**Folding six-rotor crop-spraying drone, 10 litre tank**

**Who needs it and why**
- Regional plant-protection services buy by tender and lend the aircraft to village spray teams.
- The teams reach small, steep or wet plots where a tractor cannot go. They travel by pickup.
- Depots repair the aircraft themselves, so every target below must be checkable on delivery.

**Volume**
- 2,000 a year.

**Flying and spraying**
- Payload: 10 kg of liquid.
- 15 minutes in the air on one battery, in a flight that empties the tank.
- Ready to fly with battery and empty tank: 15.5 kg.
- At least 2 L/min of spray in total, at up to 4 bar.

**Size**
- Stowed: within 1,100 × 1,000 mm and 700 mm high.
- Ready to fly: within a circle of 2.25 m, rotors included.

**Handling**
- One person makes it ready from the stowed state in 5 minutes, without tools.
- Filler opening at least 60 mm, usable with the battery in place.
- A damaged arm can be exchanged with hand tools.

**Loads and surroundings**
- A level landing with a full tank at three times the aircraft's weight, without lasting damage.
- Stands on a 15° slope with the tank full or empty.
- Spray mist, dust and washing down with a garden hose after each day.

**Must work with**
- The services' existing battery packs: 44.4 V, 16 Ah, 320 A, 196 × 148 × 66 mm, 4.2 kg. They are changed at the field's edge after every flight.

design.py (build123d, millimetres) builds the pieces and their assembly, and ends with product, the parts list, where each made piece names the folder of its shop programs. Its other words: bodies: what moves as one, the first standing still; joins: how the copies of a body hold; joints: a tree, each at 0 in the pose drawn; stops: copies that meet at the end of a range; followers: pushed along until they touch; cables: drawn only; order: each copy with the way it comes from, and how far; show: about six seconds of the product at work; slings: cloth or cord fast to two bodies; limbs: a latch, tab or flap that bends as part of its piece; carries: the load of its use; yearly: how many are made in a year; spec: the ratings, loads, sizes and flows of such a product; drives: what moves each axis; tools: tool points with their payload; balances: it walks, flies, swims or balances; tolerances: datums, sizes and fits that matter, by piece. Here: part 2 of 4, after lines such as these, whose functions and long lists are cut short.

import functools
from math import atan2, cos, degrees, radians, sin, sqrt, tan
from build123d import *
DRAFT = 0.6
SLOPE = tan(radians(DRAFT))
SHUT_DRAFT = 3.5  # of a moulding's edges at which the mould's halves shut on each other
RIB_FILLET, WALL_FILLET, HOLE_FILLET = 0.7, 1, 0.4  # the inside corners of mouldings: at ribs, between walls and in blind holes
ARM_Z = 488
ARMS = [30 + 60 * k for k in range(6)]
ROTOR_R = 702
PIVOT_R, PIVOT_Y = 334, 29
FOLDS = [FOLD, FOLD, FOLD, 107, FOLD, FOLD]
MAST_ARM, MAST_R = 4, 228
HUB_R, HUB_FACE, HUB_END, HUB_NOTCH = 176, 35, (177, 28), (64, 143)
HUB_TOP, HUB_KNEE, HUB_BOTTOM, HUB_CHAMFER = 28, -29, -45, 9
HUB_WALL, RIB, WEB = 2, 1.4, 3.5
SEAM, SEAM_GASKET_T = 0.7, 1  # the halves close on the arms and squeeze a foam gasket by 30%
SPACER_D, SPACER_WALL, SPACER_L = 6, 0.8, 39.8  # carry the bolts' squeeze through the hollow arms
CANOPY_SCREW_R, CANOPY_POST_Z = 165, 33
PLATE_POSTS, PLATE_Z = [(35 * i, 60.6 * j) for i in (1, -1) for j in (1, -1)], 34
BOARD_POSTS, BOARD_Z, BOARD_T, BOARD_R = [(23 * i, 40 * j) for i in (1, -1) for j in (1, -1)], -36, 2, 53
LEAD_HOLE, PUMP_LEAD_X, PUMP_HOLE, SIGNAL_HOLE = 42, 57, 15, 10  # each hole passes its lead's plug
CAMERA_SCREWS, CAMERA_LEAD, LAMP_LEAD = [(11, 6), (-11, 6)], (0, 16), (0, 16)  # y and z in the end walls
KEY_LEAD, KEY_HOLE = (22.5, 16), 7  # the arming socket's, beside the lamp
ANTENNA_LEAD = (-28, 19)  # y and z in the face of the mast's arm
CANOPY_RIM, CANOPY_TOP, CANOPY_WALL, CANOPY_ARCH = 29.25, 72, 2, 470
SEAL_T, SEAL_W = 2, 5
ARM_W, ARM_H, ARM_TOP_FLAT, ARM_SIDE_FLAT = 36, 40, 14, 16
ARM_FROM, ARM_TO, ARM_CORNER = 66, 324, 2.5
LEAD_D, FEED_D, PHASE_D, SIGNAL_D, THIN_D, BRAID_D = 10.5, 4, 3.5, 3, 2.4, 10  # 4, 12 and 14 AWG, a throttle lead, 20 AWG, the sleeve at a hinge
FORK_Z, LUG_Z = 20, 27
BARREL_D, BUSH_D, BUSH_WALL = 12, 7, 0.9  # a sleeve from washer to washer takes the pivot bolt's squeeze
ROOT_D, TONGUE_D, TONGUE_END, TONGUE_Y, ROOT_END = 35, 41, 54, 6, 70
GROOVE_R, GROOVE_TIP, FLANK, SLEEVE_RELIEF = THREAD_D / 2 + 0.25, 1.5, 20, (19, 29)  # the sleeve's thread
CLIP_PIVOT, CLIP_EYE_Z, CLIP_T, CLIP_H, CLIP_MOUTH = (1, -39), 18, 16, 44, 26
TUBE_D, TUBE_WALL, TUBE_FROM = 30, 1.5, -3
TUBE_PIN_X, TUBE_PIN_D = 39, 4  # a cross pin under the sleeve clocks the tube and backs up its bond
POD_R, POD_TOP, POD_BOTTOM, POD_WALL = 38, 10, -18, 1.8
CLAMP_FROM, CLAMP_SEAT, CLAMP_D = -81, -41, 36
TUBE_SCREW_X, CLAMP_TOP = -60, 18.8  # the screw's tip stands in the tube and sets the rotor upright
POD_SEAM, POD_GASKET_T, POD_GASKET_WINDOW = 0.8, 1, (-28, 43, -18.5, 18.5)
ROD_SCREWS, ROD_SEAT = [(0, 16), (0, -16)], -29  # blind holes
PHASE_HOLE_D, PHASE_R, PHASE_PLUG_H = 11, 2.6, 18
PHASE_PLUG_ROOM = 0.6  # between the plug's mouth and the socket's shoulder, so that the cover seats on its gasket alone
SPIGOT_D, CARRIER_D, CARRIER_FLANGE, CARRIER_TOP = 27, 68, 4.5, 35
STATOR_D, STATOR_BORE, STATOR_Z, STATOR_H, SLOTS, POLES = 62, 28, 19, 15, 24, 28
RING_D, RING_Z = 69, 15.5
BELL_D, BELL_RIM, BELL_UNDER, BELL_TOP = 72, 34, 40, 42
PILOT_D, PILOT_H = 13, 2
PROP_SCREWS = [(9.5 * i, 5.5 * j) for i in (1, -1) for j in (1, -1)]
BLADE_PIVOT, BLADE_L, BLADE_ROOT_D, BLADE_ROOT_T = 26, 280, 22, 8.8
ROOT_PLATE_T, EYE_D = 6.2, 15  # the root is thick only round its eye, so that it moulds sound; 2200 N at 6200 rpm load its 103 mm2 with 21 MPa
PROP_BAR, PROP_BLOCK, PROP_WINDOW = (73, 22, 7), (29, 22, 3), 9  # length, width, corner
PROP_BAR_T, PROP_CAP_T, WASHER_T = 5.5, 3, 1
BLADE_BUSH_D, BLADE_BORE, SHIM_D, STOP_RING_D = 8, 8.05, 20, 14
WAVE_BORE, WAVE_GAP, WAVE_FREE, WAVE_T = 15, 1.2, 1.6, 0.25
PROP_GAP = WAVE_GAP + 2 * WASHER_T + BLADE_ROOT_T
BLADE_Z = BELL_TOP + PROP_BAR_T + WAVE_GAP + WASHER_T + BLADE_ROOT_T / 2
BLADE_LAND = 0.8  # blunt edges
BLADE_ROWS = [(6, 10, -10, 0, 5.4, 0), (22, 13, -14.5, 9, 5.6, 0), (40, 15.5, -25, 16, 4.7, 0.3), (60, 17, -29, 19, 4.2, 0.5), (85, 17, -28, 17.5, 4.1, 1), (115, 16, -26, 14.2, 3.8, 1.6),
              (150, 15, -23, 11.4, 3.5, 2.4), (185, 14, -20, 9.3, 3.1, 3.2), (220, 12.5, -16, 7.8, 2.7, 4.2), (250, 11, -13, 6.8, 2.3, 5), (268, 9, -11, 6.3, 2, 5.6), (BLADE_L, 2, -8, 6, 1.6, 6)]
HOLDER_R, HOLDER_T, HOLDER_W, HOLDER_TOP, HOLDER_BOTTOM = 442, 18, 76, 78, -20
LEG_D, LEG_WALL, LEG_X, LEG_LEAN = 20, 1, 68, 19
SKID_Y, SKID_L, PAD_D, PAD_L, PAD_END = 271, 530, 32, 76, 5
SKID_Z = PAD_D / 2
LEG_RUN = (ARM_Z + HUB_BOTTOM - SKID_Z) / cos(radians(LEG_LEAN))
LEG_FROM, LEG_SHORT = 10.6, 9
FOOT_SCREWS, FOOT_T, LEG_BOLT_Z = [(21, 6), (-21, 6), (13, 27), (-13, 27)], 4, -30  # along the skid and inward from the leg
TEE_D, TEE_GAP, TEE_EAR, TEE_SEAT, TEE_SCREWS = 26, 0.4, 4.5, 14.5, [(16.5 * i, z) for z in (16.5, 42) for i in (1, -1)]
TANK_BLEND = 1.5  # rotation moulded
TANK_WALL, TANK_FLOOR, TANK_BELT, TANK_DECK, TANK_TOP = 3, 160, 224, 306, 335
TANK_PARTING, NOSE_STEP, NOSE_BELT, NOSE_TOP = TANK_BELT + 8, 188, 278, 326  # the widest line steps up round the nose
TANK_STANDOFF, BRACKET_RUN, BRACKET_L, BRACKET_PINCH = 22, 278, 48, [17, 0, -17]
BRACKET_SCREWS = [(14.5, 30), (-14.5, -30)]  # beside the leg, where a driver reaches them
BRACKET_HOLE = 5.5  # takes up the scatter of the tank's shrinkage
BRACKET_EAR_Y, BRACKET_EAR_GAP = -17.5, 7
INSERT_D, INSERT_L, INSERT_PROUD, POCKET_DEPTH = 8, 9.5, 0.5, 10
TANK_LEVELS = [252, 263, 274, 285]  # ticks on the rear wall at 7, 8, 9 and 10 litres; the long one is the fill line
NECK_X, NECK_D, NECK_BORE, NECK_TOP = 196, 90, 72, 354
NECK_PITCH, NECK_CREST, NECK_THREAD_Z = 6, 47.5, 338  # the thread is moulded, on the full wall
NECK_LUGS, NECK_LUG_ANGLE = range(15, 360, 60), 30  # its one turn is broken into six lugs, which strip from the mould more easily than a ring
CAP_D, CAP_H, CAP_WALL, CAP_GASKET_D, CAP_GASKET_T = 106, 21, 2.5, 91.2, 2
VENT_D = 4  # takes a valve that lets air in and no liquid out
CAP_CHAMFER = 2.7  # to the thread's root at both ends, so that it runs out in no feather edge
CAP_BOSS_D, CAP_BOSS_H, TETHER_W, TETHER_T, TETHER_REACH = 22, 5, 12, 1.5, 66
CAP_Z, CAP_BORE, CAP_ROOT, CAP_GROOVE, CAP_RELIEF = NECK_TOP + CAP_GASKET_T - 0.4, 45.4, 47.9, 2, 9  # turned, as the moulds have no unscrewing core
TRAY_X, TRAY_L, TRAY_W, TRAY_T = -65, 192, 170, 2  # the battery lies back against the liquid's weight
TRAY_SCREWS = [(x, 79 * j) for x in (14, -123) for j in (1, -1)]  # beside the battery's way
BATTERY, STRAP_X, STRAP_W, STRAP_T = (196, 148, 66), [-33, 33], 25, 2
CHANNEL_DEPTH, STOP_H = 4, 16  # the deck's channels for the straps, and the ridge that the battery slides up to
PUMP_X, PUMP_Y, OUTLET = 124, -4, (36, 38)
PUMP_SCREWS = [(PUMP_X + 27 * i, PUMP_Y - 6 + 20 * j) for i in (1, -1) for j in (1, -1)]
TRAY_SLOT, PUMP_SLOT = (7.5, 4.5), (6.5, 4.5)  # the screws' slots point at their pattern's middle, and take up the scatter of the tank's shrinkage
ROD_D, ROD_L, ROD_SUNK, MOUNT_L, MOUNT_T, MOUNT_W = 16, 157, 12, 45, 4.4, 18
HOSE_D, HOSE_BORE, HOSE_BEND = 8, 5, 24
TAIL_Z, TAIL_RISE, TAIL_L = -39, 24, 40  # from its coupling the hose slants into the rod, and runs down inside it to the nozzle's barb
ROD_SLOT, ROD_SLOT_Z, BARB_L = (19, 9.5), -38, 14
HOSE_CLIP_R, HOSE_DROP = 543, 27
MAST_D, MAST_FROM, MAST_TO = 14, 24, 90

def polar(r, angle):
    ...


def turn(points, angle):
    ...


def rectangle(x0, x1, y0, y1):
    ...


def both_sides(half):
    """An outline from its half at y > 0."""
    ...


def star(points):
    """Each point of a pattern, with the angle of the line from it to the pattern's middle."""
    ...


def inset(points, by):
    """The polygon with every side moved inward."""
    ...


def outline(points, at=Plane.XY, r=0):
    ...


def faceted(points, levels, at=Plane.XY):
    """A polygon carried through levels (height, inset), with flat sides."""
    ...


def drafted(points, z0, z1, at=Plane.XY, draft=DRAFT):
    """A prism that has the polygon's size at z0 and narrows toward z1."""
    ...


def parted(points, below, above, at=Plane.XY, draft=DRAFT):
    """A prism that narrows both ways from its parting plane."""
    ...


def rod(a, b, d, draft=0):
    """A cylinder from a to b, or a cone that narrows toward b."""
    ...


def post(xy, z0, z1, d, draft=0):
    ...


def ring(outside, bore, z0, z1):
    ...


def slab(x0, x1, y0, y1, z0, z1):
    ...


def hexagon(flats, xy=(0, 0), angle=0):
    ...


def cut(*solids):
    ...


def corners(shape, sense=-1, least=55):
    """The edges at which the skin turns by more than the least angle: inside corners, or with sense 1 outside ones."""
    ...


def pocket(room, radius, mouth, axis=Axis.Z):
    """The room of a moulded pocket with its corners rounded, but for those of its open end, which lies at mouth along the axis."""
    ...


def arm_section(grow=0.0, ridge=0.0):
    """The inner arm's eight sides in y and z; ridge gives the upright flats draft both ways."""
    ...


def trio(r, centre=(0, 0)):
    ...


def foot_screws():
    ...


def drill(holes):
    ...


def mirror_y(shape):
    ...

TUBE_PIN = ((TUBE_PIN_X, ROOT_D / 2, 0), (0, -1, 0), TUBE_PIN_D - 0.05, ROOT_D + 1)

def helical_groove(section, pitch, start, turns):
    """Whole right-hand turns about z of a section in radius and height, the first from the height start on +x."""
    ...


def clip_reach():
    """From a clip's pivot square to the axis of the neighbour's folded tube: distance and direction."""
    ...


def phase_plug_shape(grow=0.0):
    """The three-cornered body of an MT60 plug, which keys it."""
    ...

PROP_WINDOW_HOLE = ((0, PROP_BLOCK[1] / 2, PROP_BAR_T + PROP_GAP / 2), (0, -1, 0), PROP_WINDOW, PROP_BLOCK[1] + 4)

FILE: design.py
def make_prop_hub():
    with BuildPart() as hub:
        for size, height in ((PROP_BAR, PROP_BAR_T), (PROP_BLOCK, PROP_BAR_T + PROP_GAP)):
            with BuildSketch():
                RectangleRounded(*size)
            extrude(amount=height)
        with Locations((0, 0, PROP_BAR_T + PROP_GAP)):
            Hole(PILOT_D / 2)
            with Locations(*PROP_SCREWS):
                Hole(1.7)
            with GridLocations(2 * BLADE_PIVOT, 0, 2, 1):
                Hole(2.5)
        drill([PROP_WINDOW_HOLE])
    return hub.part


def make_prop_cap():
    with BuildPart() as cap:
        with BuildSketch():
            RectangleRounded(*PROP_BAR)
        extrude(amount=PROP_CAP_T)
        with Locations((0, 0, PROP_CAP_T)):
            Hole(4)
            with Locations(*PROP_SCREWS):
                Hole(1.7)
            with GridLocations(2 * BLADE_PIVOT, 0, 2, 1):
                Hole(2.6)
    return cap.part


def blade_point(row, u, side, hand):
    """A point of a blade section: u from the leading edge (0) to the trailing edge (1), on the back (1), the face (-1) or between them (0)."""
    span, lead, trail, pitch, thick, rise = row
    y = lead + (trail - lead) * u
    full = 2.6 * sqrt(u) * (1 - u) if 0 < u < 1 else 0
    camber = 0.035 * (lead - trail) * min(pitch / 9, 1) * 4 * u * (1 - u) if 0 < u < 1 else 0
    return Vector(span, y * hand, rise + y * tan(radians(pitch)) + camber + side * (BLADE_LAND + (thick - BLADE_LAND) * full) / 2)


BLADE_WEB = 2  # a blade is gated on a web in its eye, which is then reamed out: the eye has neither gate scar nor weld line


def blade(hand, reamed=True):
    """hand 1 turns anticlockwise from above, -1 clockwise."""
    chord = (0, 0.04, 0.14, 0.33, 0.55, 0.78, 1)
    sections = []
    for row in BLADE_ROWS:
        back, face = ([blade_point(row, u, side, hand) for u in chord] for side in (1, -1))
        curves = [Edge.make_spline(p, parameters=[sqrt(u) for u in chord]) for p in (back, face)]
        sections.append(Wire([curves[0], Edge.make_line(back[-1], face[-1]), curves[1], Edge.make_line(face[0], back[0])]))
    with BuildPart() as moulding:
        add(Solid.make_loft(sections))
        with BuildSketch():
            SlotCenterPoint((2, 0), (0, 0), BLADE_ROOT_D)
        extrude(amount=ROOT_PLATE_T / 2, both=True, taper=1)
        add([post((0, 0), 0, BLADE_ROOT_T / 2 * k, EYE_D, 3) for k in (1, -1)])
        if reamed:
            cut(post((0, 0), -BLADE_ROOT_T, BLADE_ROOT_T, BLADE_BORE))
        else:
            cut(*(post((0, 0), BLADE_ROOT_T * k, BLADE_WEB / 2 * k, BLADE_BORE - 0.25, DRAFT) for k in (1, -1)))
    return moulding.part


def make_left_blade():
    return blade(1)


def make_right_blade():
    return blade(-1)


def make_blade_holder():
    """Stands across the arm: x is across, y is up."""
    w = HOLDER_W / 2
    slot_z = BLADE_Z + 5
    with BuildPart() as holder:
        with BuildSketch():
            add(outline([(w, HOLDER_TOP), (-w, HOLDER_TOP), (-w, 14), (-w + 14, HOLDER_BOTTOM), (w - 14, HOLDER_BOTTOM), (w, 14)], r=11))
            Circle(TUBE_D / 2 - 0.5, mode=Mode.SUBTRACT)
            add(outline([(10, 0), (-10, 0), (-10, -14), (-15, HOLDER_BOTTOM), (15, HOLDER_BOTTOM), (10, -14)]), mode=Mode.SUBTRACT)
            with Locations((17, slot_z), (-17, slot_z)):
                SlotOverall(30, 8, mode=Mode.SUBTRACT)
            with Locations((0, 31)):
                SlotOverall(26, 14, mode=Mode.SUBTRACT)
        extrude(amount=HOLDER_T)
    return holder.part


def tube(d, wall, length):
    with BuildPart() as length_of_tube:
        with BuildSketch():
            Circle(d / 2)
            Circle(d / 2 - wall, mode=Mode.SUBTRACT)
        extrude(amount=length)
    return length_of_tube.part


LEG_L = round(LEG_RUN - LEG_FROM - LEG_SHORT, 1)
LEG_HOLE = LEG_L + LEG_SHORT + LEG_BOLT_Z


def make_leg():
    with BuildPart() as leg:
        add(tube(LEG_D, LEG_WALL, LEG_L))
        cut(rod((-LEG_D, 0, LEG_HOLE), (LEG_D, 0, LEG_HOLE), 4.5))
    return leg.part


SKID_HOLES = [SKID_L / 2 - LEG_X, SKID_L / 2 + LEG_X]


def make_skid():
    with BuildPart() as skid:
        add(tube(LEG_D, LEG_WALL, SKID_L))
        cut(*(rod((-LEG_D, 0, z), (LEG_D, 0, z), 3.4) for z in SKID_HOLES))
    return skid.part


TAIL_WAY = Vector(-cos(radians(TAIL_RISE)), 0, sin(radians(TAIL_RISE)))
TAIL_TIP = Vector(0, 0, TAIL_Z) + TAIL_WAY * TAIL_L
ROD_SLOT_AT = ROD_L + ROD_SUNK + ROD_SLOT_Z


def make_drop_rod():
    with BuildPart() as drop_rod:
        add(tube(ROD_D, 1, ROD_L))
        with BuildSketch(Plane.YZ):
            with Locations((0, ROD_SLOT_AT)):
                SlotOverall(*ROD_SLOT, 90)
        extrude(amount=-ROD_D, mode=Mode.SUBTRACT)
    return drop_rod.part


def make_arm_spacer():
    return tube(SPACER_D, SPACER_WALL, SPACER_L)


def make_pivot_sleeve():
    return tube(BUSH_D, BUSH_WALL, 2 * LUG_Z)


def make_mast():
    return tube(MAST_D, 1, MAST_TO - MAST_FROM)


def make_skid_pad():
    r = PAD_D / 2
    grooves = [p for z in (9, 15) for p in ((r, z - 1), (r - 1, z), (r, z + 1))]
    with BuildPart() as pad:
        revolve(outline([(0, 0), (r - 3, 0), (r, 3), *grooves, (r, PAD_L - 2), (r - 2, PAD_L), (LEG_D / 2 + 0.6, PAD_L), (LEG_D / 2 - 0.6, PAD_L - 2), (LEG_D / 2 - 0.6, PAD_END), (0, PAD_END)], Plane.XZ), Axis.Z)
    return pad.part


LEG_PAD = 13.6
FOOT_PLANE = Plane(Rot(LEG_LEAN, 0, 0))  # the hub's underside, seen from a leg


def foot_drillings():
    return [(FOOT_PLANE.from_local_coords((x, y, 0)), -FOOT_PLANE.z_dir, 4.5, FOOT_T + 1) for x, y in FOOT_SCREWS] + [((LEG_PAD, 0, LEG_BOLT_Z), (-1, 0, 0), 4.5, 2 * LEG_PAD + 1)]


def leg_socket_core():
    return post((0, 0), -43, -LEG_SHORT, LEG_D + 0.7, DRAFT * 0.85) + post((0, 0), -LEG_SHORT, 8, LEG_D - 1.4, DRAFT)


def make_leg_socket(drilled=True):
    """z runs up the leg, y toward the tank."""
    plan = both_sides([(-12, 9), (-1, 27), (11, 27), (31, 17)])
    with BuildPart() as socket:
        add(drafted([(y, x) for x, y in plan], 14, -14, draft=1) & slab(-40, 40, -40, 60, -FOOT_T, 0).moved(Location(FOOT_PLANE)))
        add([post((0, 0), 8, -42, 26.6, DRAFT), drafted(rectangle(-LEG_PAD - 0.4, LEG_PAD + 0.4, -4.2, 4.2), 8, -36)])
        add(faceted([(11, 8), (29, 8), (12.5, -30), (11, -30)], [(-1.3, 0), (1.3, 0)], Plane.YZ) & drafted(rectangle(-1.3, 1.3, 0, 40), 9, -32))
        split(bisect_by=FOOT_PLANE, keep=Keep.BOTTOM)
        fillet(corners(socket.part), WALL_FILLET)
        cut(leg_socket_core())
        if drilled:
            drill(foot_drillings())
    return socket.part


def tee_bounds():
    plan = both_sides([(-TEE_D / 2 - 1, 22), (47.5, 22)])
    return drafted([(y, x) for x, y in plan], TEE_GAP, TEE_D, draft=SHUT_DRAFT)


def make_tee_half():
    """x runs along the skid, y up the leg; two halves close on both tubes."""
    with BuildPart() as half:
        add([rod((-23, 0, 0), (23, 0, 0), TEE_D), rod((0, 0, 0), (0, 49, 0), TEE_D - 0.2), post((0, 0), 0, TEE_SEAT, 8, 1)])
        for x, y in TEE_SCREWS:
            add([post((x, y), 0, TEE_EAR, 9.4, 1), drafted(rectangle(min(x, 0), max(x, 0), y - 4.4, y + 4.4), 0, TEE_EAR, draft=1)])
        add(tee_bounds(), mode=Mode.INTERSECT)
        cut(rod((-24, 0, 0), (24, 0, 0), LEG_D), rod((0, 0, 0), (0, 50, 0), LEG_D - 0.02), post((0, 0), 0, TEE_SEAT, 3.4), *(post(xy, 0, TEE_EAR, 3.4) for xy in TEE_SCREWS))
    return half.part


BRACKET_FOOT = TANK_STANDOFF - INSERT_PROUD


def bracket_drillings():
    return [((x, BRACKET_FOOT - 4, z), (0, 1, 0), BRACKET_HOLE, 5) for x, z in BRACKET_SCREWS] + [((5.5, BRACKET_EAR_Y, z), (-1, 0, 0), 3.4, 12) for z in BRACKET_PINCH]


def bracket_core():
    """A side core parts the ear into three lugs."""
    gaps = [drafted(rectangle(-7, 7, z - BRACKET_EAR_GAP / 2, z + BRACKET_EAR_GAP / 2), 24, 13.6, Plane.XZ, 1) for z in (BRACKET_PINCH[0] / 2, BRACKET_PINCH[-1] / 2)]
    return [pocket(gap, WALL_FILLET, -24, Axis.Y) for gap in gaps]


def make_tank_bracket(drilled=True):
    """z runs up the leg, y toward the tank."""
    h, (x, z) = BRACKET_L / 2, BRACKET_SCREWS[0]
    foot = [(x + 7, 0), (x + 7, z + 7), (x - 8, z + 7), (-10, h), (-x - 7, 0)]
    with BuildPart() as bracket:
        add([post((0, 0), 0, h * k, LEG_D + 6.6, DRAFT) for k in (1, -1)])
        add(parted(rectangle(-5, 5, -22.5, -11), -h + 2, h - 2))
        add(parted(rectangle(-x - 6, x + 6, BRACKET_FOOT - 3.8, BRACKET_FOOT + z * SLOPE), -z - 6, z + 6) & faceted(foot[:-1] + turn(foot[:-1], 180), [(0, 0), (-30, 0)], Plane.XZ))
        add([parted(rectangle(x - 1.5, x + 1.5, 8, BRACKET_FOOT - 1), -h + 1, h - 1) for x in (7.5, -7.5)])
        fillet(corners(bracket.part, least=30), WALL_FILLET)
        cut(*bracket_core())
        for k in (1, -1):
            cut(post((0, 0), h * k, 0, LEG_D + 2 * h * SLOPE, DRAFT), faceted(rectangle(-1, 1, -24, -8), [(0, 0), (h * k, -h * SLOPE)]))
        if drilled:
            drill(bracket_drillings())
    return bracket.part


def rounded_hull(points, radius):
    """The convex body that a ball of that radius fills, rolled over the points and their mirror images across y = 0."""
    with BuildPart() as core:
        ConvexPolyhedron(sorted({(x, y * j, z) for x, y, z in points for j in (1, -1)}))
    return core.part.solid().offset_3d(None, radius, kind=Kind.ARC)


def blended(a, b, radius):
    both = a.fuse(b).solid()
    return both.fillet(radius, new_edges(a, b, combined=both))


def tank_side(z, less):
    """y of the faces that the brackets bear on, less a distance square to them."""
    return SKID_Y - (z - SKID_Z) * tan(radians(LEG_LEAN)) - (TANK_STANDOFF + less) / cos(radians(LEG_LEAN))


REAR_FOOT, REAR_HEAD = (-137, 228), (-129, TANK_DECK - 12)  # x and z, 12 inside the rear wall


def tank_body(wall):
    """Sump and belt, the upper body with the battery deck, the nose, four shoulders and the filler neck; with wall, the room inside."""
    floor = TANK_FLOOR + 12
    belt = [(-140, 100), (-80, 159.5), (88, 159.5), (160, 100), (182, 50)]
    lower = rounded_hull([(0, 52, floor), (112, 92, floor), (156, 72, floor), (174, 20, floor), *((x, y, z) for x, y in belt for z in (TANK_BELT - 2, TANK_BELT + 10))], 12 - wall)
    upper = rounded_hull([(REAR_FOOT[0], 92, REAR_FOOT[1]), (-90, 136, 228), (106, 136, 228), (160, 93, 228), (REAR_HEAD[0], 84, REAR_HEAD[1]), (-90, 104, TANK_DECK - 12), (100, 104, TANK_DECK - 12), (140, 80, TANK_DECK - 12)], 12 - wall)
    chin = [(130, 64, TANK_BELT), (NOSE_STEP - 3, 50, TANK_BELT + 4), (212, 12, TANK_BELT + 6)]
    nose = rounded_hull([*chin, *((x - k, y - k, z) for x, y in ((130, 63), (212, 43), (240, 17)) for z, k in ((NOSE_BELT, 0), (NOSE_TOP - 26, 0.7)))], 26 - wall)
    with BuildPart() as shoulder:
        ConvexPolyhedron([(x, y, z) for z, plan in ((TANK_PARTING, [(43, 95), (93, 95), (93, 144), (88, None), (43, None)]), (TANK_TOP - 9, [(46, 98), (88, 98), (88, None), (46, None)]))
                          for x, y in ((x, y or tank_side(z, 9)) for x, y in plan)])
    block = shoulder.part.solid().offset_3d(None, 9 - wall, kind=Kind.ARC)
    pair = [block, block.mirror(Plane.YZ)]
    with BuildPart() as neck:
        add(post((NECK_X, 0), NOSE_TOP - 14, NECK_TOP - wall, NECK_D - 2 * wall + 0.5, DRAFT))
        fillet(neck.edges().sort_by(Axis.Z)[-1], 4 - wall)
    front = TRAY_X + BATTERY[0] / 2 + 8
    stop = rounded_hull([(x, 50, z) for x in (front, front + 14) for z in (TANK_DECK - 8, TANK_DECK + STOP_H - 8)], 8 - wall)
    for block in [*pair, *(mirror_y(b) for b in pair), stop, lower, blended(nose, neck.part, TANK_BLEND + wall)]:
        upper = blended(upper, block, TANK_BLEND + wall)
    channels = [rounded_hull([(TRAY_X + x + i * STRAP_W / 2, BATTERY[1] / 2 + 2, z) for i in (1, -1) for z in (TANK_DECK + 3 - CHANNEL_DEPTH, TANK_DECK + 9)], 3 + wall) for x in STRAP_X]
    return upper.cut(*channels, *(place * insert_room(wall) for place in tank_inserts()))


def insert_room(wall):
    """An insert's pocket below z = 0, with the wall that closes round it."""
    with BuildPart() as room:
        add(post((0, 0), -POCKET_DEPTH - wall, 1, INSERT_D + 2 * wall))
        if wall:
            fillet(room.edges().sort_by(Axis.Z)[0], wall)
            add(post((0, 0), 0, -wall - 2, INSERT_D + 4 * wall + 2, 45))
    return room.part


def leg_frames():
    """Each leg's frame at its skid: z up the leg, y toward the tank."""
    return [Rot(0, 0, side) * Pos(x, -SKID_Y, SKID_Z) * Rot(-LEG_LEAN, 0, 0) for side in (0, 180) for x in (-LEG_X, LEG_X)]


def tank_inserts():
    """Where the inserts sit in the wall, z pointing out: for the brackets, the tray and the pump."""
    return ([leg * Pos(x, TANK_STANDOFF, BRACKET_RUN + z) * Rot(90, 0, 0) for leg in leg_frames() for x, z in BRACKET_SCREWS]
            + [Pos(*xy, TANK_DECK) for xy in TRAY_SCREWS] + [Pos(*xy, TANK_FLOOR) * Rot(180, 0, 0) for xy in PUMP_SCREWS])


OUTLET_HOLE = ((*OUTLET, TANK_FLOOR), (0, 0, 1), 20, TANK_WALL + 2)


def flanked(crest, tip, foot):
    """A thread's section in radius and height: tip wide at the radius crest, widening to the radius foot."""
    wide = tip / 2 + (crest - foot) * tan(radians(FLANK))
    return [(foot, -wide), (crest, -tip / 2), (crest, tip / 2), (foot, wide)]


def tank_outside():
    """What the mould forms: the body with its thread and its scale."""
    lean, foot = (Vector(REAR_HEAD) - Vector(REAR_FOOT)).normalized(), NECK_D / 2 - 1
    lug = Solid.sweep(outline(flanked(NECK_CREST, 1.6, foot), Plane.XZ), Edge.make_helix(NECK_PITCH, NECK_PITCH * NECK_LUG_ANGLE / 360, foot), is_frenet=True)
    with BuildPart() as outside:
        add(tank_body(0))
        add([Pos(NECK_X, 0, NECK_THREAD_Z + NECK_PITCH * a / 360) * Rot(0, 0, a) * lug for a in NECK_LUGS])
        for z in TANK_LEVELS:
            x, half = REAR_FOOT[0] + ((z - REAR_FOOT[1]) * lean.X - 12) / lean.Y, 40 if z == TANK_LEVELS[-1] else 12
            cut(rod((x - 0.6, -half, z), (x - 0.6, half, z), 2))
    return outside.part


def make_tank():
    with BuildPart() as tank:
        add(tank_outside())
        cut(tank_body(TANK_WALL))
        cut(post((NECK_X, 0), NECK_TOP - 5, NECK_TOP + 1, NECK_BORE))
        drill([OUTLET_HOLE])
    return tank.part


CAP_THREAD_Z = NECK_THREAD_Z - NECK_PITCH - CAP_Z


def make_filler_cap(threaded=True):
    """Its origin is the seat of the gasket."""
    r, skirt, t = CAP_D / 2, CAP_ROOT + 2, CAP_WALL
    with BuildPart() as cap:
        revolve(outline([(VENT_D / 2, 0), (CAP_BORE, 0), (CAP_BORE + 0.2, CAP_CHAMFER - CAP_H), (CAP_ROOT + 0.15, -CAP_H), (skirt + 0.1, -CAP_H), (skirt - 0.2, t - 1.5), (skirt - 1.7, t), (VENT_D / 2, t)], Plane.XZ), Axis.Z)
        with PolarLocations(0, 24):
            add(drafted(rectangle(skirt - 1, r - 1, -1.5, 1.5), -CAP_H, 0.5, draft=1))
        with PolarLocations(0, 3):
            add(drafted(rectangle(9, NECK_D / 2 - 3, -1.5, 1.5), t - 0.5, t + 2, draft=3))
        for d, h in ((NECK_D - 4, 2.5), (CAP_BOSS_D, CAP_BOSS_H)):
            add(post((0, 0), t - 0.5, t + h, d, 3) - post((0, 0), t + h + 0.5, t - 1, d - 4.4, 3))
        if threaded:
            root = CAP_ROOT + 0.05
            cut(post((0, 0), -CAP_RELIEF, -CAP_GASKET_T, 2 * root), post((0, 0), -CAP_RELIEF, -CAP_RELIEF - CAP_CHAMFER, 2 * root, 45))
            for once in helical_groove(flanked(CAP_ROOT, CAP_GROOVE, CAP_BORE - 0.5), NECK_PITCH, CAP_THREAD_Z, 3):
                cut(once)
    return cap.part


def make_cap_gasket():
    return tube(CAP_GASKET_D, (CAP_GASKET_D - NECK_BORE) / 2, CAP_GASKET_T)


def tray_slots():
    """Centre, length, width and angle of each slot: two rows of chevrons with three slots between them, pairs for the straps, and one for each screw."""
    return ([((x, 32 * j), 50, 6, 60 * j) for x in range(-72, 73, 16) for j in (1, -1)] + [((x, 0), STRAP_W, 4, 0) for x in (-56, 0, 56)]
            + [((x, (BATTERY[1] / 2 + y) * j), STRAP_W + 6, 4, 0) for x in STRAP_X for y in (STRAP_T / 2, -8) for j in (1, -1)]
            + [((x - TRAY_X, y), *TRAY_SLOT, angle) for (x, y), angle in star(TRAY_SCREWS)])


def make_battery_tray():
    with BuildPart() as tray:
        with BuildSketch():
            RectangleRounded(TRAY_L, TRAY_W, 14)
            for centre, length, width, angle in tray_slots():
                with Locations(centre):
                    SlotOverall(length, width, angle, mode=Mode.SUBTRACT)
        extrude(amount=TRAY_T)
    return tray.part


PLATE_SIZE, PLATE_T = (82, 134, 6), 2


def make_controller_plate():
    with BuildPart() as plate:
        with BuildSketch():
            RectangleRounded(*PLATE_SIZE)
            with Locations(*PLATE_POSTS):
                Circle(1.7, mode=Mode.SUBTRACT)
        extrude(amount=PLATE_T)
    return plate.part


SOCKETS = [(*polar(35, a), a + 90) for a in ARMS] + [(*polar(14, a), 90) for a in (0, 180)]  # six pods, the pump and the power module
LEAD_PADS, LEAD_BORE = [(0, 10), (0, -10)], 6.5
XT60_PITCH = 7.2
FUSE_R = 46  # outside the pods' sockets


def socket_pins():
    return [(x + dx, y + dy) for x, y, a in SOCKETS for dx, dy in (polar(-XT60_PITCH / 2, a), polar(XT60_PITCH / 2, a))]


def make_distribution_board():
    with BuildPart() as board:
        with BuildSketch():
            Circle(BOARD_R)
            for places, d in ((BOARD_POSTS, 3.2), (socket_pins(), 4.5), (LEAD_PADS, LEAD_BORE)):
                with Locations(*places):
                    Circle(d / 2, mode=Mode.SUBTRACT)
        extrude(amount=BOARD_T)
    return board.part


def rod_mount_core():
    """The rod's socket, and the notch that the hose passes."""
    notch = drafted(rectangle(-13, -5, -ROD_SLOT[1] / 2 - 0.8, ROD_SLOT[1] / 2 + 0.8), -MOUNT_L - 1, ROD_SLOT_Z + ROD_SLOT[0] / 2 + 1, draft=1)
    return post((0, 0), -MOUNT_L - 1, -ROD_SUNK, ROD_D + 0.75, DRAFT * 0.85) + post((0, 0), -ROD_SUNK, -3, ROD_D - 2, 1) + notch


def rod_mount_drillings():
    return [(xy + (0,), (0, 0, -1), 3.4, 6) for xy in ROD_SCREWS]


def make_rod_mount(drilled=True):
    """Hangs from z = 0. Mount and rod stay dry: the liquid is in the hose."""
    with BuildPart() as mount:
        revolve(outline([(0, 0), (10.8, 0), (10.8, 1 - MOUNT_L), (9.8, -MOUNT_L), (0, -MOUNT_L)], Plane.XZ), Axis.Z)
        add(parted(rectangle(-MOUNT_W / 2, MOUNT_W / 2, -MOUNT_T - 0.16, 0.16), -21, 21, Plane.XZ))
        cut(rod_mount_core())
        if drilled:
            drill(rod_mount_drillings())
    return mount.part


def make_hose_clip():
    """Lies in x and y round the arm tube, with the hose's eye toward -y."""
    with BuildPart() as clip:
        for k in (1, -1):
            add([post((0, 0), 0, 4 * k, TUBE_D + 4.4, DRAFT), post((0, -HOSE_DROP), 0, 4 * k, HOSE_D + 4.6, DRAFT)])
        add(parted(rectangle(-1.5, 1.5, -HOSE_DROP, -TUBE_D / 2), -4, 4))
        for k in (1, -1):
            cut(post((0, 0), 4 * k, 0, TUBE_D + 0.02, DRAFT), post((0, -HOSE_DROP), 4 * k, 0, HOSE_D + 0.7, DRAFT))
    return clip.part


MAST_PINCH_Z, MAST_SOCKET_TOP = -28, 44


def mast_core():
    return post((0, 0), MAST_SOCKET_TOP + 1, MAST_FROM, MAST_D + 0.5, DRAFT)


def make_mast_bracket(drilled=True):
    """A slit ring round the inner arm, which runs along x."""
    with BuildPart() as bracket:
        add([parted(arm_section(3), -13, 13, Plane.YZ), parted(rectangle(-5, 5, MAST_PINCH_Z - 5, -21), -6, 6, Plane.YZ), post((0, 0), 21, MAST_SOCKET_TOP, MAST_D + 5.4)])
        fillet(corners(bracket.part, least=30), WALL_FILLET)
        add(slab(-10, 10, -30, 30, -40, MAST_SOCKET_TOP), mode=Mode.INTERSECT)
        for k in (1, -1):
            cut(faceted(arm_section(-0.04), [(0, 0), (11 * k, -11 * SLOPE)], Plane.YZ), faceted(rectangle(-1, 1, MAST_PINCH_Z - 6, -18), [(0, 0), (11 * k, -11 * SLOPE)], Plane.YZ))
        cut(mast_core())
        if drilled:
            drill([((0, 5.5, MAST_PINCH_Z), (0, -1, 0), 3.4, 12)])
    return bracket.part


# Bought parts
CAP_HEADS = {3: (5.5, 2.5), 4: (7, 3), 5: (8.5, 4)}  # head and key, ISO 4762
BUTTON_HEADS = {3: (5.7, 1.65, 2), 4: (7.6, 2.2, 2.5), 5: (9.5, 2.75, 3)}  # ISO 7380
LOCK_NUTS = {3: (5.5, 2.4, 4), 4: (7, 3.2, 5), 5: (8, 4.7, 6.2)}  # ISO 10511


def cap_screw(d, length):
    head, key = CAP_HEADS[d]
    with BuildPart() as screw:
        add([post((0, 0), 0, d, head), post((0, 0), -length, 0, d)])
        extrude(outline(hexagon(key), Plane.XY.offset(0.45 * d)), d, mode=Mode.SUBTRACT)
    return screw.part


def button_screw(d, length):
    head, high, key = BUTTON_HEADS[d]
    with BuildPart() as screw:
        revolve(outline([(0, -length), (d / 2, -length), (d / 2, 0), (head / 2, 0), (head / 2, 0.2 * high), (0.42 * head, 0.55 * high), (0.24 * head, high), (0, high)], Plane.XZ), Axis.Z)
        extrude(outline(hexagon(key), Plane.XY.offset(0.3 * high)), d, mode=Mode.SUBTRACT)
    return screw.part


def lock_nut(d):
    flats, metal, high = LOCK_NUTS[d]
    with BuildPart() as nut:
        extrude(outline(hexagon(flats)), metal)
        add(post((0, 0), metal, high, 0.94 * flats, 14))
        cut(post((0, 0), 0, high, d))
    return nut.part


FASTENERS = {
    "Canopy screw": "ISO7380 M3x6", "Board screw": "ISO7380 M3x6", "Plate screw": "ISO7380 M3x6", "Socket screw": "ISO7380 M3x8", "Camera screw": "ISO4762 M3x12", "Camera nut": "ISO10511 M3",
    "Pinch screw": "ISO4762 M3x16", "Pinch nut": "ISO10511 M3", "Hub bolt": "ISO4762 M4x55", "Hub nut": "ISO10511 M4", "Pivot bolt": "ISO4762 M5x65", "Pivot nut": "ISO10511 M5",
    "Clip bolt": "ISO4762 M4x50", "Clip nut": "ISO10511 M4", "Clamp screw": "ISO4762 M3x14", "Cover screw": "ISO4762 M3x8", "Motor screw": "ISO4762 M3x8", "Prop screw": "ISO4762 M3x25",
    "Blade screw": "ISO7380 M5x20", "Mount screw": "ISO4762 M3x10", "Foot screw": "ISO4762 M4x12", "Leg bolt": "ISO4762 M4x35", "Leg nut": "ISO10511 M4", "Tank screw": "ISO7380 M4x10",
    "Skid bolt": "ISO4762 M3x35", "Tube screw": "ISO7380 M3x6", "Shaft screw": "ISO7380 M4x10",
}


def fastener(piece):
    standard, size = FASTENERS[piece].split(" M")
    return {"ISO4762": cap_screw, "ISO7380": button_screw, "ISO10511": lock_nut}[standard](*map(int, size.split("x")))


def insert(d, hole, length):
    """A heat-set insert at the size of its hole; the knurl that melts into the wall is left off"""
    return ring(hole, d, -length, 0)


TUBE_L = ROTOR_R - PIVOT_R + CLAMP_SEAT - TUBE_FROM


def outer_tube():
    """Along x from the pivot. Its maker drills both holes in one jig, so that the pod stands square to the hinge."""
    with BuildPart() as carbon:
        with BuildSketch(Plane.YZ.offset(TUBE_FROM)):
            Circle(TUBE_D / 2)
            Circle(TUBE_D / 2 - TUBE_WALL, mode=Mode.SUBTRACT)
        extrude(amount=TUBE_L)
        drill([(*TUBE_PIN[:2], TUBE_PIN_D + 0.1, ROOT_D), ((ROTOR_R - PIVOT_R + TUBE_SCREW_X, 0, TUBE_D / 2), (0, 0, -1), 3.1, 3)])
    return carbon.part


def tube_pin():
    with BuildPart() as pin:
        add(post((0, 0), 0, ROOT_D, TUBE_PIN_D))
        chamfer(pin.edges().filter_by(GeomType.CIRCLE), 0.4)
    return pin.part

def wave_spring():
    """Three waves, at their free height, about z = 0."""
    section = rectangle(WAVE_BORE / 2, SHIM_D / 2, -WAVE_T / 2, WAVE_T / 2)
    wave = [outline(section, Plane.XZ).outer_wire().moved(Pos(0, 0, polar((WAVE_FREE - WAVE_T) / 2, 3 * a)[0]) * Rot(0, 0, a)) for a in range(0, 121, 15)]
    with BuildPart() as spring:
        with PolarLocations(0, 3):
            add(Solid.make_loft(wave))
    return spring.part


def tank_insert():
    """At the size of its hole; the barbs are left off"""
    return ring(INSERT_D, 4, INSERT_PROUD - INSERT_L, INSERT_PROUD)


def stator():
    with BuildPart() as wound:
        add(ring(38, STATOR_BORE, STATOR_Z, STATOR_Z + STATOR_H))
        with PolarLocations(0, SLOTS):
            add(slab(18.5, 29.3, -2.2, 2.2, STATOR_Z - 2.5, STATOR_Z + STATOR_H + 2.5) + slab(29.3, STATOR_D / 2 - 0.2, -3.2, 3.2, STATOR_Z, STATOR_Z + STATOR_H))
    return wound.part


def magnet_ring():
    with BuildPart() as rotor:
        add(ring(RING_D, RING_D - 3, RING_Z, BELL_UNDER))
        with PolarLocations(0, POLES):
            add(slab(STATOR_D / 2 + 0.3, RING_D / 2 - 1.2, -2.9, 2.9, STATOR_Z, STATOR_Z + STATOR_H))
    return rotor.part


DRIVER_TOP, DRIVER_INLET = POD_BOTTOM + 7.6, -14


def motor_driver():
    """Potted power stage, board, terminal block, two capacitors, the lamp's board and the motor's socket."""
    shoulder = POD_TOP + POD_SEAM - PHASE_PLUG_H - PHASE_PLUG_ROOM
    with BuildPart() as driver:
        add([slab(-24, 26, -16, 16, POD_BOTTOM, POD_BOTTOM + 6), slab(-27, 42, -17.5, 17.5, POD_BOTTOM + 6, DRIVER_TOP), slab(DRIVER_INLET, DRIVER_INLET + 6, -8, 8, DRIVER_TOP, 1.5)])
        add([rod((-20, y, DRIVER_TOP + 3.8), (8, y, DRIVER_TOP + 3.8), 8) for y in (-13, 13)])
        add([slab(40.4, 42, -15, 15, POD_BOTTOM + 1, DRIVER_TOP), slab(-4, 6, -5, 5, DRIVER_TOP, DRIVER_TOP + 1.5)])
        add([faceted(phase_plug_shape(), [(DRIVER_TOP, 0), (shoulder, 0)]), faceted(phase_plug_shape(-0.9), [(shoulder, 0), (shoulder + 6, 0), (shoulder + 7, 0.8)])])
    return driver.part


def phase_plug():
    """Under the motor's flange: it passes the pod's deck, and mates as the cover closes."""
    with BuildPart() as plug:
        extrude(outline(phase_plug_shape(), Plane.XY.offset(POD_TOP)), -PHASE_PLUG_H)
        extrude(outline(phase_plug_shape(-0.92), Plane.XY.offset(POD_TOP - PHASE_PLUG_H)), 7.5, mode=Mode.SUBTRACT)
    return plug.part


def module(length, width, height):
    """A cased electronic unit on its foam tape, with a socket strip at each end."""
    with BuildPart() as case:
        extrude(outline(rectangle(-length / 2, length / 2, -width / 2, width / 2), r=3), height)
        chamfer(case.faces().sort_by(Axis.Z)[-1].edges(), 1)
        cut(*(slab(x - 1, x + 1, 6 - width / 2, width / 2 - 6, 4, height - 3) for x in (length / 2, -length / 2)))
    return case.part


def flight_controller():
    """Its case is notched along both short sides."""
    length, width, height = CONTROLLER
    with BuildPart() as case:
        add(module(*CONTROLLER))
        cut(*(post((x, width / 2 * j), 3, height, 4) for x in (-14, -7, 7, 14) for j in (1, -1)))
    return case.part


def antenna():
    with BuildPart() as puck:
        revolve(outline([(0, 0), (MAST_D / 2 + 0.05, 0), (MAST_D / 2 + 0.05, -8), (10, -8), (12, -1), (27, 0), (31, 4), (31, 8), (28, 12), (23, 14.4), (22.6, 13.4), (22, 13.4), (21.6, 14.8), (12, 16.4), (0, 17)], Plane.XZ), Axis.Z)
    return puck.part


def status_lamp():
    with BuildPart() as lamp:
        extrude(outline(both_sides([(-11, 10), (11, 14)]), Plane.YZ * Rot(0, 0, 90), 2), 5, taper=12)
        cut(*(slab(4.3, 5, y - 0.5, y + 0.5, -7, 7) for y in range(-6, 7, 3)))
    return lamp.part


def arming_socket():
    """Its bridged key is out, as it is whenever someone is at the filler."""
    return post((0, 0), 0, 12, 11) - post((0, 0), 3, 12, 5)


def camera():
    """Looks along -x from its mounting face: one lens between two lamps."""
    with BuildPart() as housing:
        add(faceted([(54, 30), (46, 38), (-46, 38), (-54, 30), (-54, 4), (-44, -6), (44, -6), (54, 4)], [(-37, 4), (-33, 0), (-2, 0)], Plane.YZ))
        add(slab(-3, 0, -24, 24, -5, 24))
        cut(*(rod((-38, y, 20), (-35, y, 20), 19) for y in (36, 0, -36)))
        add(rod((-35, 0, 20), (-39, 0, 20), 12))
        for y, z in CAMERA_SCREWS:
            cut(rod((0, y, z), (-38, y, z), 3.4), rod((-4, y, z), (-38, y, z), 6.2))
    return housing.part


XT60_H, PLUG_H = 8, 17


def xt60_shape(grow=0.0):
    return inset([(7.8, -4), (7.8, 4), (-5, 4), (-7.8, 1.5), (-7.8, -1.5), (-5, -4)], -grow)


def xt60_socket():
    with BuildPart() as socket:
        extrude(outline(xt60_shape()), XT60_H)
        extrude(outline(xt60_shape(-0.9)), XT60_H + 7)
        add([post((x, 0), -BOARD_T - 1, 0, 4.4) for x in (XT60_PITCH / 2, -XT60_PITCH / 2)])
    return socket.part


def xt60_plug():
    with BuildPart() as plug:
        extrude(outline(xt60_shape()), PLUG_H)
        extrude(outline(xt60_shape(-0.93)), 7, mode=Mode.SUBTRACT)
    return plug.part


BATTERY_SOCKET_Z, PLUG_NOSE, PLUG_GRIP = 24, 12, (30, 36, 18)  # in the rear face, where a hand reaches it; the grip's length, width and height


def battery():
    with BuildPart() as pack:
        Box(*BATTERY, align=(Align.CENTER, Align.CENTER, Align.MIN))
        fillet(pack.edges().filter_by(Axis.X), 5)
        extrude(outline(battery_plug_shape(), Plane.YZ.offset(-BATTERY[0] / 2) * Pos(0, BATTERY_SOCKET_Z)), PLUG_NOSE, mode=Mode.SUBTRACT)
    return pack.part


def battery_plug_shape(grow=0.0):
    return inset([(16, -7), (16, 7), (-12, 7), (-16, 3), (-16, -3), (-12, -7)], -grow)


def battery_plug():
    """Goes in along +x; its leads leave upward."""
    length, width, height = PLUG_GRIP
    with BuildPart() as plug:
        extrude(outline(rectangle(-width / 2, width / 2, -height / 2, height / 2), Plane.YZ, 3), -length)
        cut(*(post((x, width / 2 * j), -height, height, 2) for x in range(-25, -4, 5) for j in (1, -1)))
        extrude(outline(battery_plug_shape(0.03), Plane.YZ), PLUG_NOSE)
    return plug.part


def strap():
    """Round the battery and under the tray; z = 0 is the tray's top."""
    path = rectangle(-BATTERY[1] / 2, BATTERY[1] / 2, -TRAY_T, BATTERY[2])
    with BuildPart() as loop:
        extrude(outline(inset(path, -STRAP_T), Plane.YZ, STRAP_T), STRAP_W / 2, both=True)
        extrude(outline(path, Plane.YZ), STRAP_W / 2, both=True, mode=Mode.SUBTRACT)
        add(slab(-STRAP_W / 2 - 2, STRAP_W / 2 + 2, 20, 34, BATTERY[2] + 0.6, BATTERY[2] + 5))
    return loop.part


PUMP_Z, PUMP_PORT_Y, PUMP_PORT, PUMP_ELBOW = -27, -42, 40, (-32, -66)


def pump_body():
    """Hangs from z = 0 by its slotted bracket; motor toward +y, diaphragm head toward -y, inlet toward +x, outlet by a stem elbow toward -y."""
    feet = [(PUMP_X - x, PUMP_Y - y) for x, y in PUMP_SCREWS]
    with BuildPart() as pump:
        extrude(outline(rectangle(-35, 35, -20, 34), r=6), -3)
        add([slab(-14, 14, -18, 32, -8, -3), rod((0, -20, PUMP_Z), (0, 52, PUMP_Z), 44)])
        extrude(outline(rectangle(-24, 24, PUMP_Z - 23, PUMP_Z + 24), Plane.XZ.offset(20), 8), 40)
        add([slab(-13, 13, -71, -60, PUMP_Z - 16, PUMP_Z + 12), rod((-PUMP_PORT, PUMP_PORT_Y, PUMP_Z), (PUMP_PORT, PUMP_PORT_Y, PUMP_Z), 17)])
        stem_tip = (PUMP_ELBOW[0], PUMP_ELBOW[1] - COUPLING_GRIP, PUMP_Z)
        add([rod((PUMP_ELBOW[0], PUMP_PORT_Y, PUMP_Z), (*PUMP_ELBOW, PUMP_Z), 14), rod((*PUMP_ELBOW, PUMP_Z), stem_tip, HOSE_D + 0.08)])
        cut(rod((PUMP_PORT, PUMP_PORT_Y, PUMP_Z), (PUMP_PORT - 14, PUMP_PORT_Y, PUMP_Z), 12), rod((PUMP_ELBOW[0], PUMP_PORT_Y - 10, PUMP_Z), stem_tip, 5))
        cut(rod((0, -10, PUMP_Z), (0, 42, PUMP_Z), 26), rod((0, -30, PUMP_Z), (0, 53, PUMP_Z), 6.06), rod((0, -26, PUMP_Z), (0, -16, PUMP_Z), 18))
        with BuildSketch():
            for centre, angle in star(feet):
                with Locations(centre):
                    SlotOverall(*PUMP_SLOT, angle)
        extrude(amount=-4, mode=Mode.SUBTRACT)
    return pump.part


def pump_rotor():
    with BuildPart() as rotor:
        add([rod((0, -29.9, PUMP_Z), (0, 51.5, PUMP_Z), 6), rod((0, -9, PUMP_Z), (0, 41, PUMP_Z), 25), rod((1.2, -25, PUMP_Z), (1.2, -17, PUMP_Z), 14)])
    return rotor.part


OUTLET_Z = -28


def outlet_seal():
    return ring(26, 16, -2, 0) + ring(20.5, 16, 0, TANK_WALL + 2)


def outlet():
    """Stem with its strainer above z = 0 and a 12 mm push-in elbow toward -y."""
    with BuildPart() as fitting:
        extrude(outline(hexagon(27), Plane.XY.offset(-2)), -5)
        add([post((0, 0), -2, 22, 16.5), post((0, 0), -7, OUTLET_Z - 9, 19), rod((0, 0, OUTLET_Z), (0, -24, OUTLET_Z), 18)])
        cut(post((0, 0), OUTLET_Z - 4, 20, 12), rod((0, 0, OUTLET_Z), (0, -25, OUTLET_Z), 9))
        with PolarLocations(0, 4):
            cut(slab(0, 11, -1.5, 1.5, TANK_WALL + 2.5, 19))
    return fitting.part


NOZZLE_CAP_Z, NOZZLE_PINCH, NOZZLE_EAR = -43, (-13.4, 8.5), 4.8


def nozzle_body():
    """The rod's end lies at z = 0, round the hose's barb; the anti-drip diaphragm is under the nut toward +x."""
    (x, z), barb = NOZZLE_PINCH, HOSE_BORE / 2 + 0.2
    with BuildPart() as body:
        revolve(outline([(2, BARB_L), (barb - 0.2, BARB_L), (barb, BARB_L - 2), (barb, 0), (ROD_D / 2, 0), (ROD_D / 2, 13), (10.5, 13), (10.5, -6), (8.5, -8), (8.5, -20), (11, -22), (11, NOZZLE_CAP_Z), (8, NOZZLE_CAP_Z), (8, NOZZLE_CAP_Z - 10), (2, NOZZLE_CAP_Z - 10)], Plane.XZ), Axis.Z)
        add([rod((5, 0, -31), (14, 0, -31), 19), rod((26, 0, -31), (37, 0, -31), 16), slab(x - 3.4, -9, -NOZZLE_EAR, NOZZLE_EAR, 4, 13)])
        cut(slab(x - 4, -7, -0.6, 0.6, 3, 14), rod((x, -6, z), (x, 6, z), 3.4))
        extrude(outline([polar(14 - k % 2 * 1.5, 22.5 * k) for k in range(16)], Plane.YZ.offset(13) * Pos(0, -31)), 14)
    return body.part


def nozzle_hose():
    """From its coupling, round one bend and down the rod."""
    with BuildPart() as hose:
        with BuildLine() as way:
            FilletPolyline(TAIL_TIP, (0, 0, TAIL_Z), (0, 0, -ROD_SUNK - ROD_L), radius=HOSE_BEND)
        with BuildSketch(Plane(TAIL_TIP, z_dir=TAIL_WAY)):
            Circle(HOSE_D / 2)
            Circle(HOSE_BORE / 2, mode=Mode.SUBTRACT)
        sweep(path=way.line)
    return hose.part


def nozzle_cap():
    with BuildPart() as cap:
        revolve(outline([(7.96, 0), (12.5, 0), (12.5, -15), (9, -18), (5, -18), (4, -24), (0.6, -24), (0.6, -20), (2.5, -18), (2.5, -10), (7.96, -10)], Plane.XZ), Axis.Z)
        with PolarLocations(0, 2, 90):
            add(slab(12, 17, -1.5, 1.5, -17, -2))
    return cap.part


COUPLING_L, COUPLING_GRIP = 32, 13


def coupling():
    """Straight push-in coupling along z, centred."""
    h, r = COUPLING_L / 2, HOSE_D / 2 - 0.05
    with BuildPart() as body:
        revolve(outline([(3, -3), (r, -3), (r, -h), (7.3, -h), (7.3, -5), (5.8, -3), (5.8, 3), (7.3, 5), (7.3, h), (r, h), (r, 3), (3, 3)], Plane.XZ), Axis.Z)
    return body.part


def coupling_collar():
    return ring(11, HOSE_D, 0, 1.5) + ring(14, HOSE_D, 1.5, 3.5)


TEE_ARM, TEE_BODY = 20, 14.6


def hose_tee():
    """Runs along x, with its branch toward -z."""
    with BuildPart() as tee:
        add([rod((-TEE_ARM, 0, 0), (TEE_ARM, 0, 0), TEE_BODY), post((0, 0), 0, -TEE_ARM, 14.4)])
        cut(rod((-TEE_ARM, 0, 0), (TEE_ARM, 0, 0), HOSE_D), post((0, 0), 0, -TEE_ARM, HOSE_D - 0.1))
    return tee.part


TIE_RUN, TEE_RUN, ARM_TIE_R, TIE_T, TIE_W = 224, 318, 215, 1.1, 3.6
TIE_EYE, TEE_EYE, ARM_EYE = LEG_D / 2 + HOSE_D / 2 + 1, LEG_D / 2 + TEE_BODY / 2 + 1, ARM_H / 2 + HOSE_D / 2 + 1


def leg_tie(eye, d):
    """Round a leg along z, with an eye toward +y for a hose or fitting along x."""
    h = TIE_W / 2
    with BuildPart() as tie:
        add([ring(LEG_D + 2 * TIE_T, LEG_D, -h, h), slab(-14, -10.6, -2.6, 2.6, -2.6, 2.6)])
        add(rod((-h, eye, 0), (h, eye, 0), d + 1.9) - rod((-h, eye, 0), (h, eye, 0), d))
    return tie.part


def arm_tie():
    """Round an inner arm along x, with an eye under it."""
    h = TIE_W / 2
    with BuildPart() as tie:
        extrude(outline(arm_section(TIE_T), Plane.YZ, ARM_CORNER + TIE_T), h, both=True)
        extrude(outline(arm_section(), Plane.YZ, ARM_CORNER), h, both=True, mode=Mode.SUBTRACT)
        add(rod((-h, 0, -ARM_EYE), (h, 0, -ARM_EYE), HOSE_D + 1.9) - rod((-h, 0, -ARM_EYE), (h, 0, -ARM_EYE), HOSE_D))
    return tie.part


def vent_valve():
    with BuildPart() as valve:
        r, boss = VENT_D / 2 + 0.25, CAP_WALL + CAP_BOSS_H
        revolve(outline([(0, -7), (1, -7), (r, -2), (r, CAP_WALL), (4, CAP_WALL), (4, boss), (14, boss), (14, boss + 1.2), (13, boss + 2), (1.1, boss + 2), (1.1, -2), (0, -6)], Plane.XZ), Axis.Z)
    return valve.part


def cap_tether():
    """A band round the neck, a strap, and an eye in which the cap's boss turns under the valve's head; its origin is the cap's."""
    low, high = -CAP_H - 5.5, CAP_WALL + CAP_BOSS_H - 0.5
    loop = rectangle(-TETHER_REACH, TETHER_REACH, low, high)
    with BuildPart() as tether:
        extrude(outline(loop, Plane.XZ, 14), TETHER_W / 2, both=True)
        extrude(outline(inset(loop, TETHER_T), Plane.XZ, 14 - TETHER_T), TETHER_W / 2, both=True, mode=Mode.SUBTRACT)
        cut(slab(-TETHER_REACH, 0, -TETHER_W, TETHER_W, low, high))
        add([post((0, 0), low, low + 4.5, NECK_D + 5), post((0, 0), high - TETHER_T, high, CAP_BOSS_D + 8)])
        cut(post((0, 0), low, low + 4.5, NECK_D + 0.1), post((0, 0), 0, high, CAP_BOSS_D + 0.4))
    return tether.part


def inline_plug():
    with BuildPart() as plug:
        revolve(outline([(0, -18), (4, -18), (5.5, -12), (5.5, -4), (7, -4), (7, 4), (5.5, 4), (5.5, 12), (4, 18), (0, 18)], Plane.XZ), Axis.Z)
    return plug.part


def cable_grommet(hole, wall, places, d):
    """Its flange lies below z = 0, its lip behind the wall. It grips each lead in a hole of its own, so that a pull doesn't reach the joints."""
    r = hole / 2
    with BuildPart() as rubber:
        revolve(outline([(0, -1), (r + 1.2, -1), (r + 1.2, 0), (r + 0.1, 0), (r + 0.1, wall), (r + 0.6, wall), (r - 0.4, wall + 1.5), (0, wall + 1.5)], Plane.XZ), Axis.Z)
        cut(*(post(xy, -1, wall + 1.5, d) for xy in places))
    return rubber.part


def phase_grommet():
    with BuildPart() as rubber:
        add([post((0, 0), 0, CARRIER_FLANGE, PHASE_HOLE_D + 0.3), post((0, 0), CARRIER_FLANGE, CARRIER_FLANGE + 0.8, PHASE_HOLE_D + 2)])
        cut(*(post(xy, 0, CARRIER_FLANGE + 0.8, PHASE_D) for xy in trio(PHASE_R)))
    return rubber.part


PUMP_WIRES = trio(2.3)


# Where every copy sits: its piece, its body, the sub-assembly that it belongs to, and its place
COPIES = {}
DOWN = Rot(180, 0, 0)


def put(piece, body, owner, *where):
    COPIES.setdefault(piece, []).extend((body, owner, place) for place in where)


def places(piece):
    return [place for _, _, place in COPIES[piece]]


def named(piece, owner=None):
    return [f"{piece}-{n}" for n, (_, whose, _) in enumerate(COPIES.get(piece, []), 1) if owner in (None, whose)]


def one(piece, owner=None):
    return named(piece, owner)[0]


def facing(at, way):
    """A place whose z points along way."""
    return Location(Plane(Vector(at), z_dir=Vector(way)))


def point(frame, *xyz):
    return [round(v, 3) for v in (frame * Pos(*xyz)).position]


def heading(frame, *xyz):
    return [round(v, 5) for v in ((frame * Pos(*xyz)).position - frame.position).normalized()]


HUB = Pos(0, 0, ARM_Z)
INNER = [HUB * Rot(0, 0, a) for a in ARMS]
HINGE = [f * Pos(PIVOT_R, 0, 0) for f in INNER]
OUTER = [f * Pos(0, PIVOT_Y, 0) * Rot(0, 0, fold) * Pos(0, -PIVOT_Y, 0) for f, fold in zip(HINGE, FOLDS)]
POD = [f * Pos(ROTOR_R - PIVOT_R, 0, 0) for f in OUTER]
PROP = [f * Rot(0, 0, 90) for f in POD]
CLIP = [f * Pos(*CLIP_PIVOT, 0) * Rot(0, 0, clip_reach()[1]) for f in HINGE]
LEGS = leg_frames()
TRAY = Pos(TRAY_X, 0, TANK_DECK + INSERT_PROUD)
PACK = TRAY * Pos(0, 0, TRAY_T)
PUMP = Pos(PUMP_X, PUMP_Y, TANK_FLOOR - INSERT_PROUD) * Rot(0, 0, 180)
BOARD = HUB * Pos(0, 0, BOARD_Z)
SEAM_MIDDLE = HUB * Pos(0, 0, (SEAM_GASKET_T - SEAM) / 2)  # the gaskets stick to the lower half
MAST = INNER[MAST_ARM] * Pos(MAST_R, 0, 0)
CONTROLLER, POWER_MODULE, RECEIVER = (40, 54, 16), (38, 52, 14), (40, 52, 13)
DECK_X = 122
HANDS = ["Left blade", "Right blade"]
COVER = [f * Pos(0, 0, -POD_SEAM) for f in POD]
TURNED_BUNGS = [2, 5]  # in these arms the power wires and the throttle lead change sides

put("Hub bottom", "frame", "hub", HUB)
put("Hub top", "frame", "hub", HUB)
put("End gasket", "frame", "hub", *(SEAM_MIDDLE * Rot(0, 0, a) * Pos(0, 0, -SEAM_GASKET_T / 2) for a in (0, 180)))
put("Side gasket", "frame", "hub", *(SEAM_MIDDLE * side * Rot(0, 0, a) * Pos(0, 0, -SEAM_GASKET_T / 2) for side in (Pos(), DOWN) for a in (60, 240)))
put("Canopy", "frame", "hub", HUB)
put("Canopy seal", "frame", "hub", HUB * Pos(0, 0, CANOPY_RIM - SEAL_T))
put("Insert M3", "frame", "top", *(f * Pos(CANOPY_SCREW_R, 0, CANOPY_POST_Z) for f in INNER), *(HUB * Pos(*xy, PLATE_Z) for xy in PLATE_POSTS))
put("Insert M3", "frame", "well", *(BOARD * Pos(*xy, 0) for xy in BOARD_POSTS))
put("Insert M4", "frame", "under", *(HUB * Pos(*xy, HUB_BOTTOM) * DOWN for xy in foot_screws()))
put("Canopy screw", "frame", "hub", *(f * Pos(CANOPY_SCREW_R, 0, CANOPY_POST_Z + CANOPY_WALL) for f in INNER))
put("Distribution board", "frame", "hub", BOARD)
put("Board screw", "frame", "hub", *(BOARD * Pos(*xy, BOARD_T) for xy in BOARD_POSTS))
put("Power socket", "frame", "hub", *(BOARD * Pos(x, y, BOARD_T) * Rot(0, 0, a) for x, y, a in SOCKETS))
put("Power plug", "frame", "hub", *(p * Pos(0, 0, XT60_H) for p in places("Power socket")))
put("Fuse", "frame", "hub", *(BOARD * Rot(0, 0, a) * Pos(FUSE_R, 0, BOARD_T) for a in ARMS))
put("Grommet", "frame", "hub", HUB * Pos(0, 0, HUB_BOTTOM))
put("Pump grommet", "frame", "hub", HUB * Pos(PUMP_LEAD_X, 0, HUB_BOTTOM))
put("Antenna grommet", "frame", "hub", INNER[MAST_ARM] * facing((HUB_R - 0.2, *ANTENNA_LEAD), (-1, 0, 0)))
put("Controller plate", "frame", "hub", HUB * Pos(0, 0, PLATE_Z))
put("Plate screw", "frame", "hub", *(HUB * Pos(*xy, PLATE_Z + PLATE_T) for xy in PLATE_POSTS))
put("Flight controller", "frame", "hub", HUB * Pos(0, 0, PLATE_Z + PLATE_T))
put("Power module", "frame", "hub", HUB * Pos(-DECK_X, 0, HUB_TOP))
put("Receiver", "frame", "hub", HUB * Pos(DECK_X, 0, HUB_TOP))
put("Status lamp", "frame", "hub", HUB * Pos(HUB_END[0], *LAMP_LEAD))
put("Arming socket", "frame", "hub", HUB * facing((HUB_END[0] - 0.12, *KEY_LEAD), (1, 0, 0)))  # the wall leans in by its draft
put("Camera", "frame", "hub", HUB * Pos(-HUB_END[0], 0, 0))
put("Camera screw", "frame", "hub", *(HUB * facing((-HUB_END[0] - 4, *yz), (-1, 0, 0)) for yz in CAMERA_SCREWS))
put("Camera nut", "frame", "hub", *(HUB * facing((HUB_WALL + 0.45 - HUB_END[0], *yz), (1, 0, 0)) for yz in CAMERA_SCREWS))
put("Mast bracket", "frame", "mast", MAST)
put("Pinch screw", "frame", "mast", MAST * facing((0, 5, MAST_PINCH_Z), (0, 1, 0)))
put("Pinch nut", "frame", "mast", MAST * facing((0, -5, MAST_PINCH_Z), (0, -1, 0)))
put("Mast", "frame", "mast", MAST * Pos(0, 0, MAST_FROM))
put("Antenna", "frame", "mast", MAST * Pos(0, 0, MAST_TO))
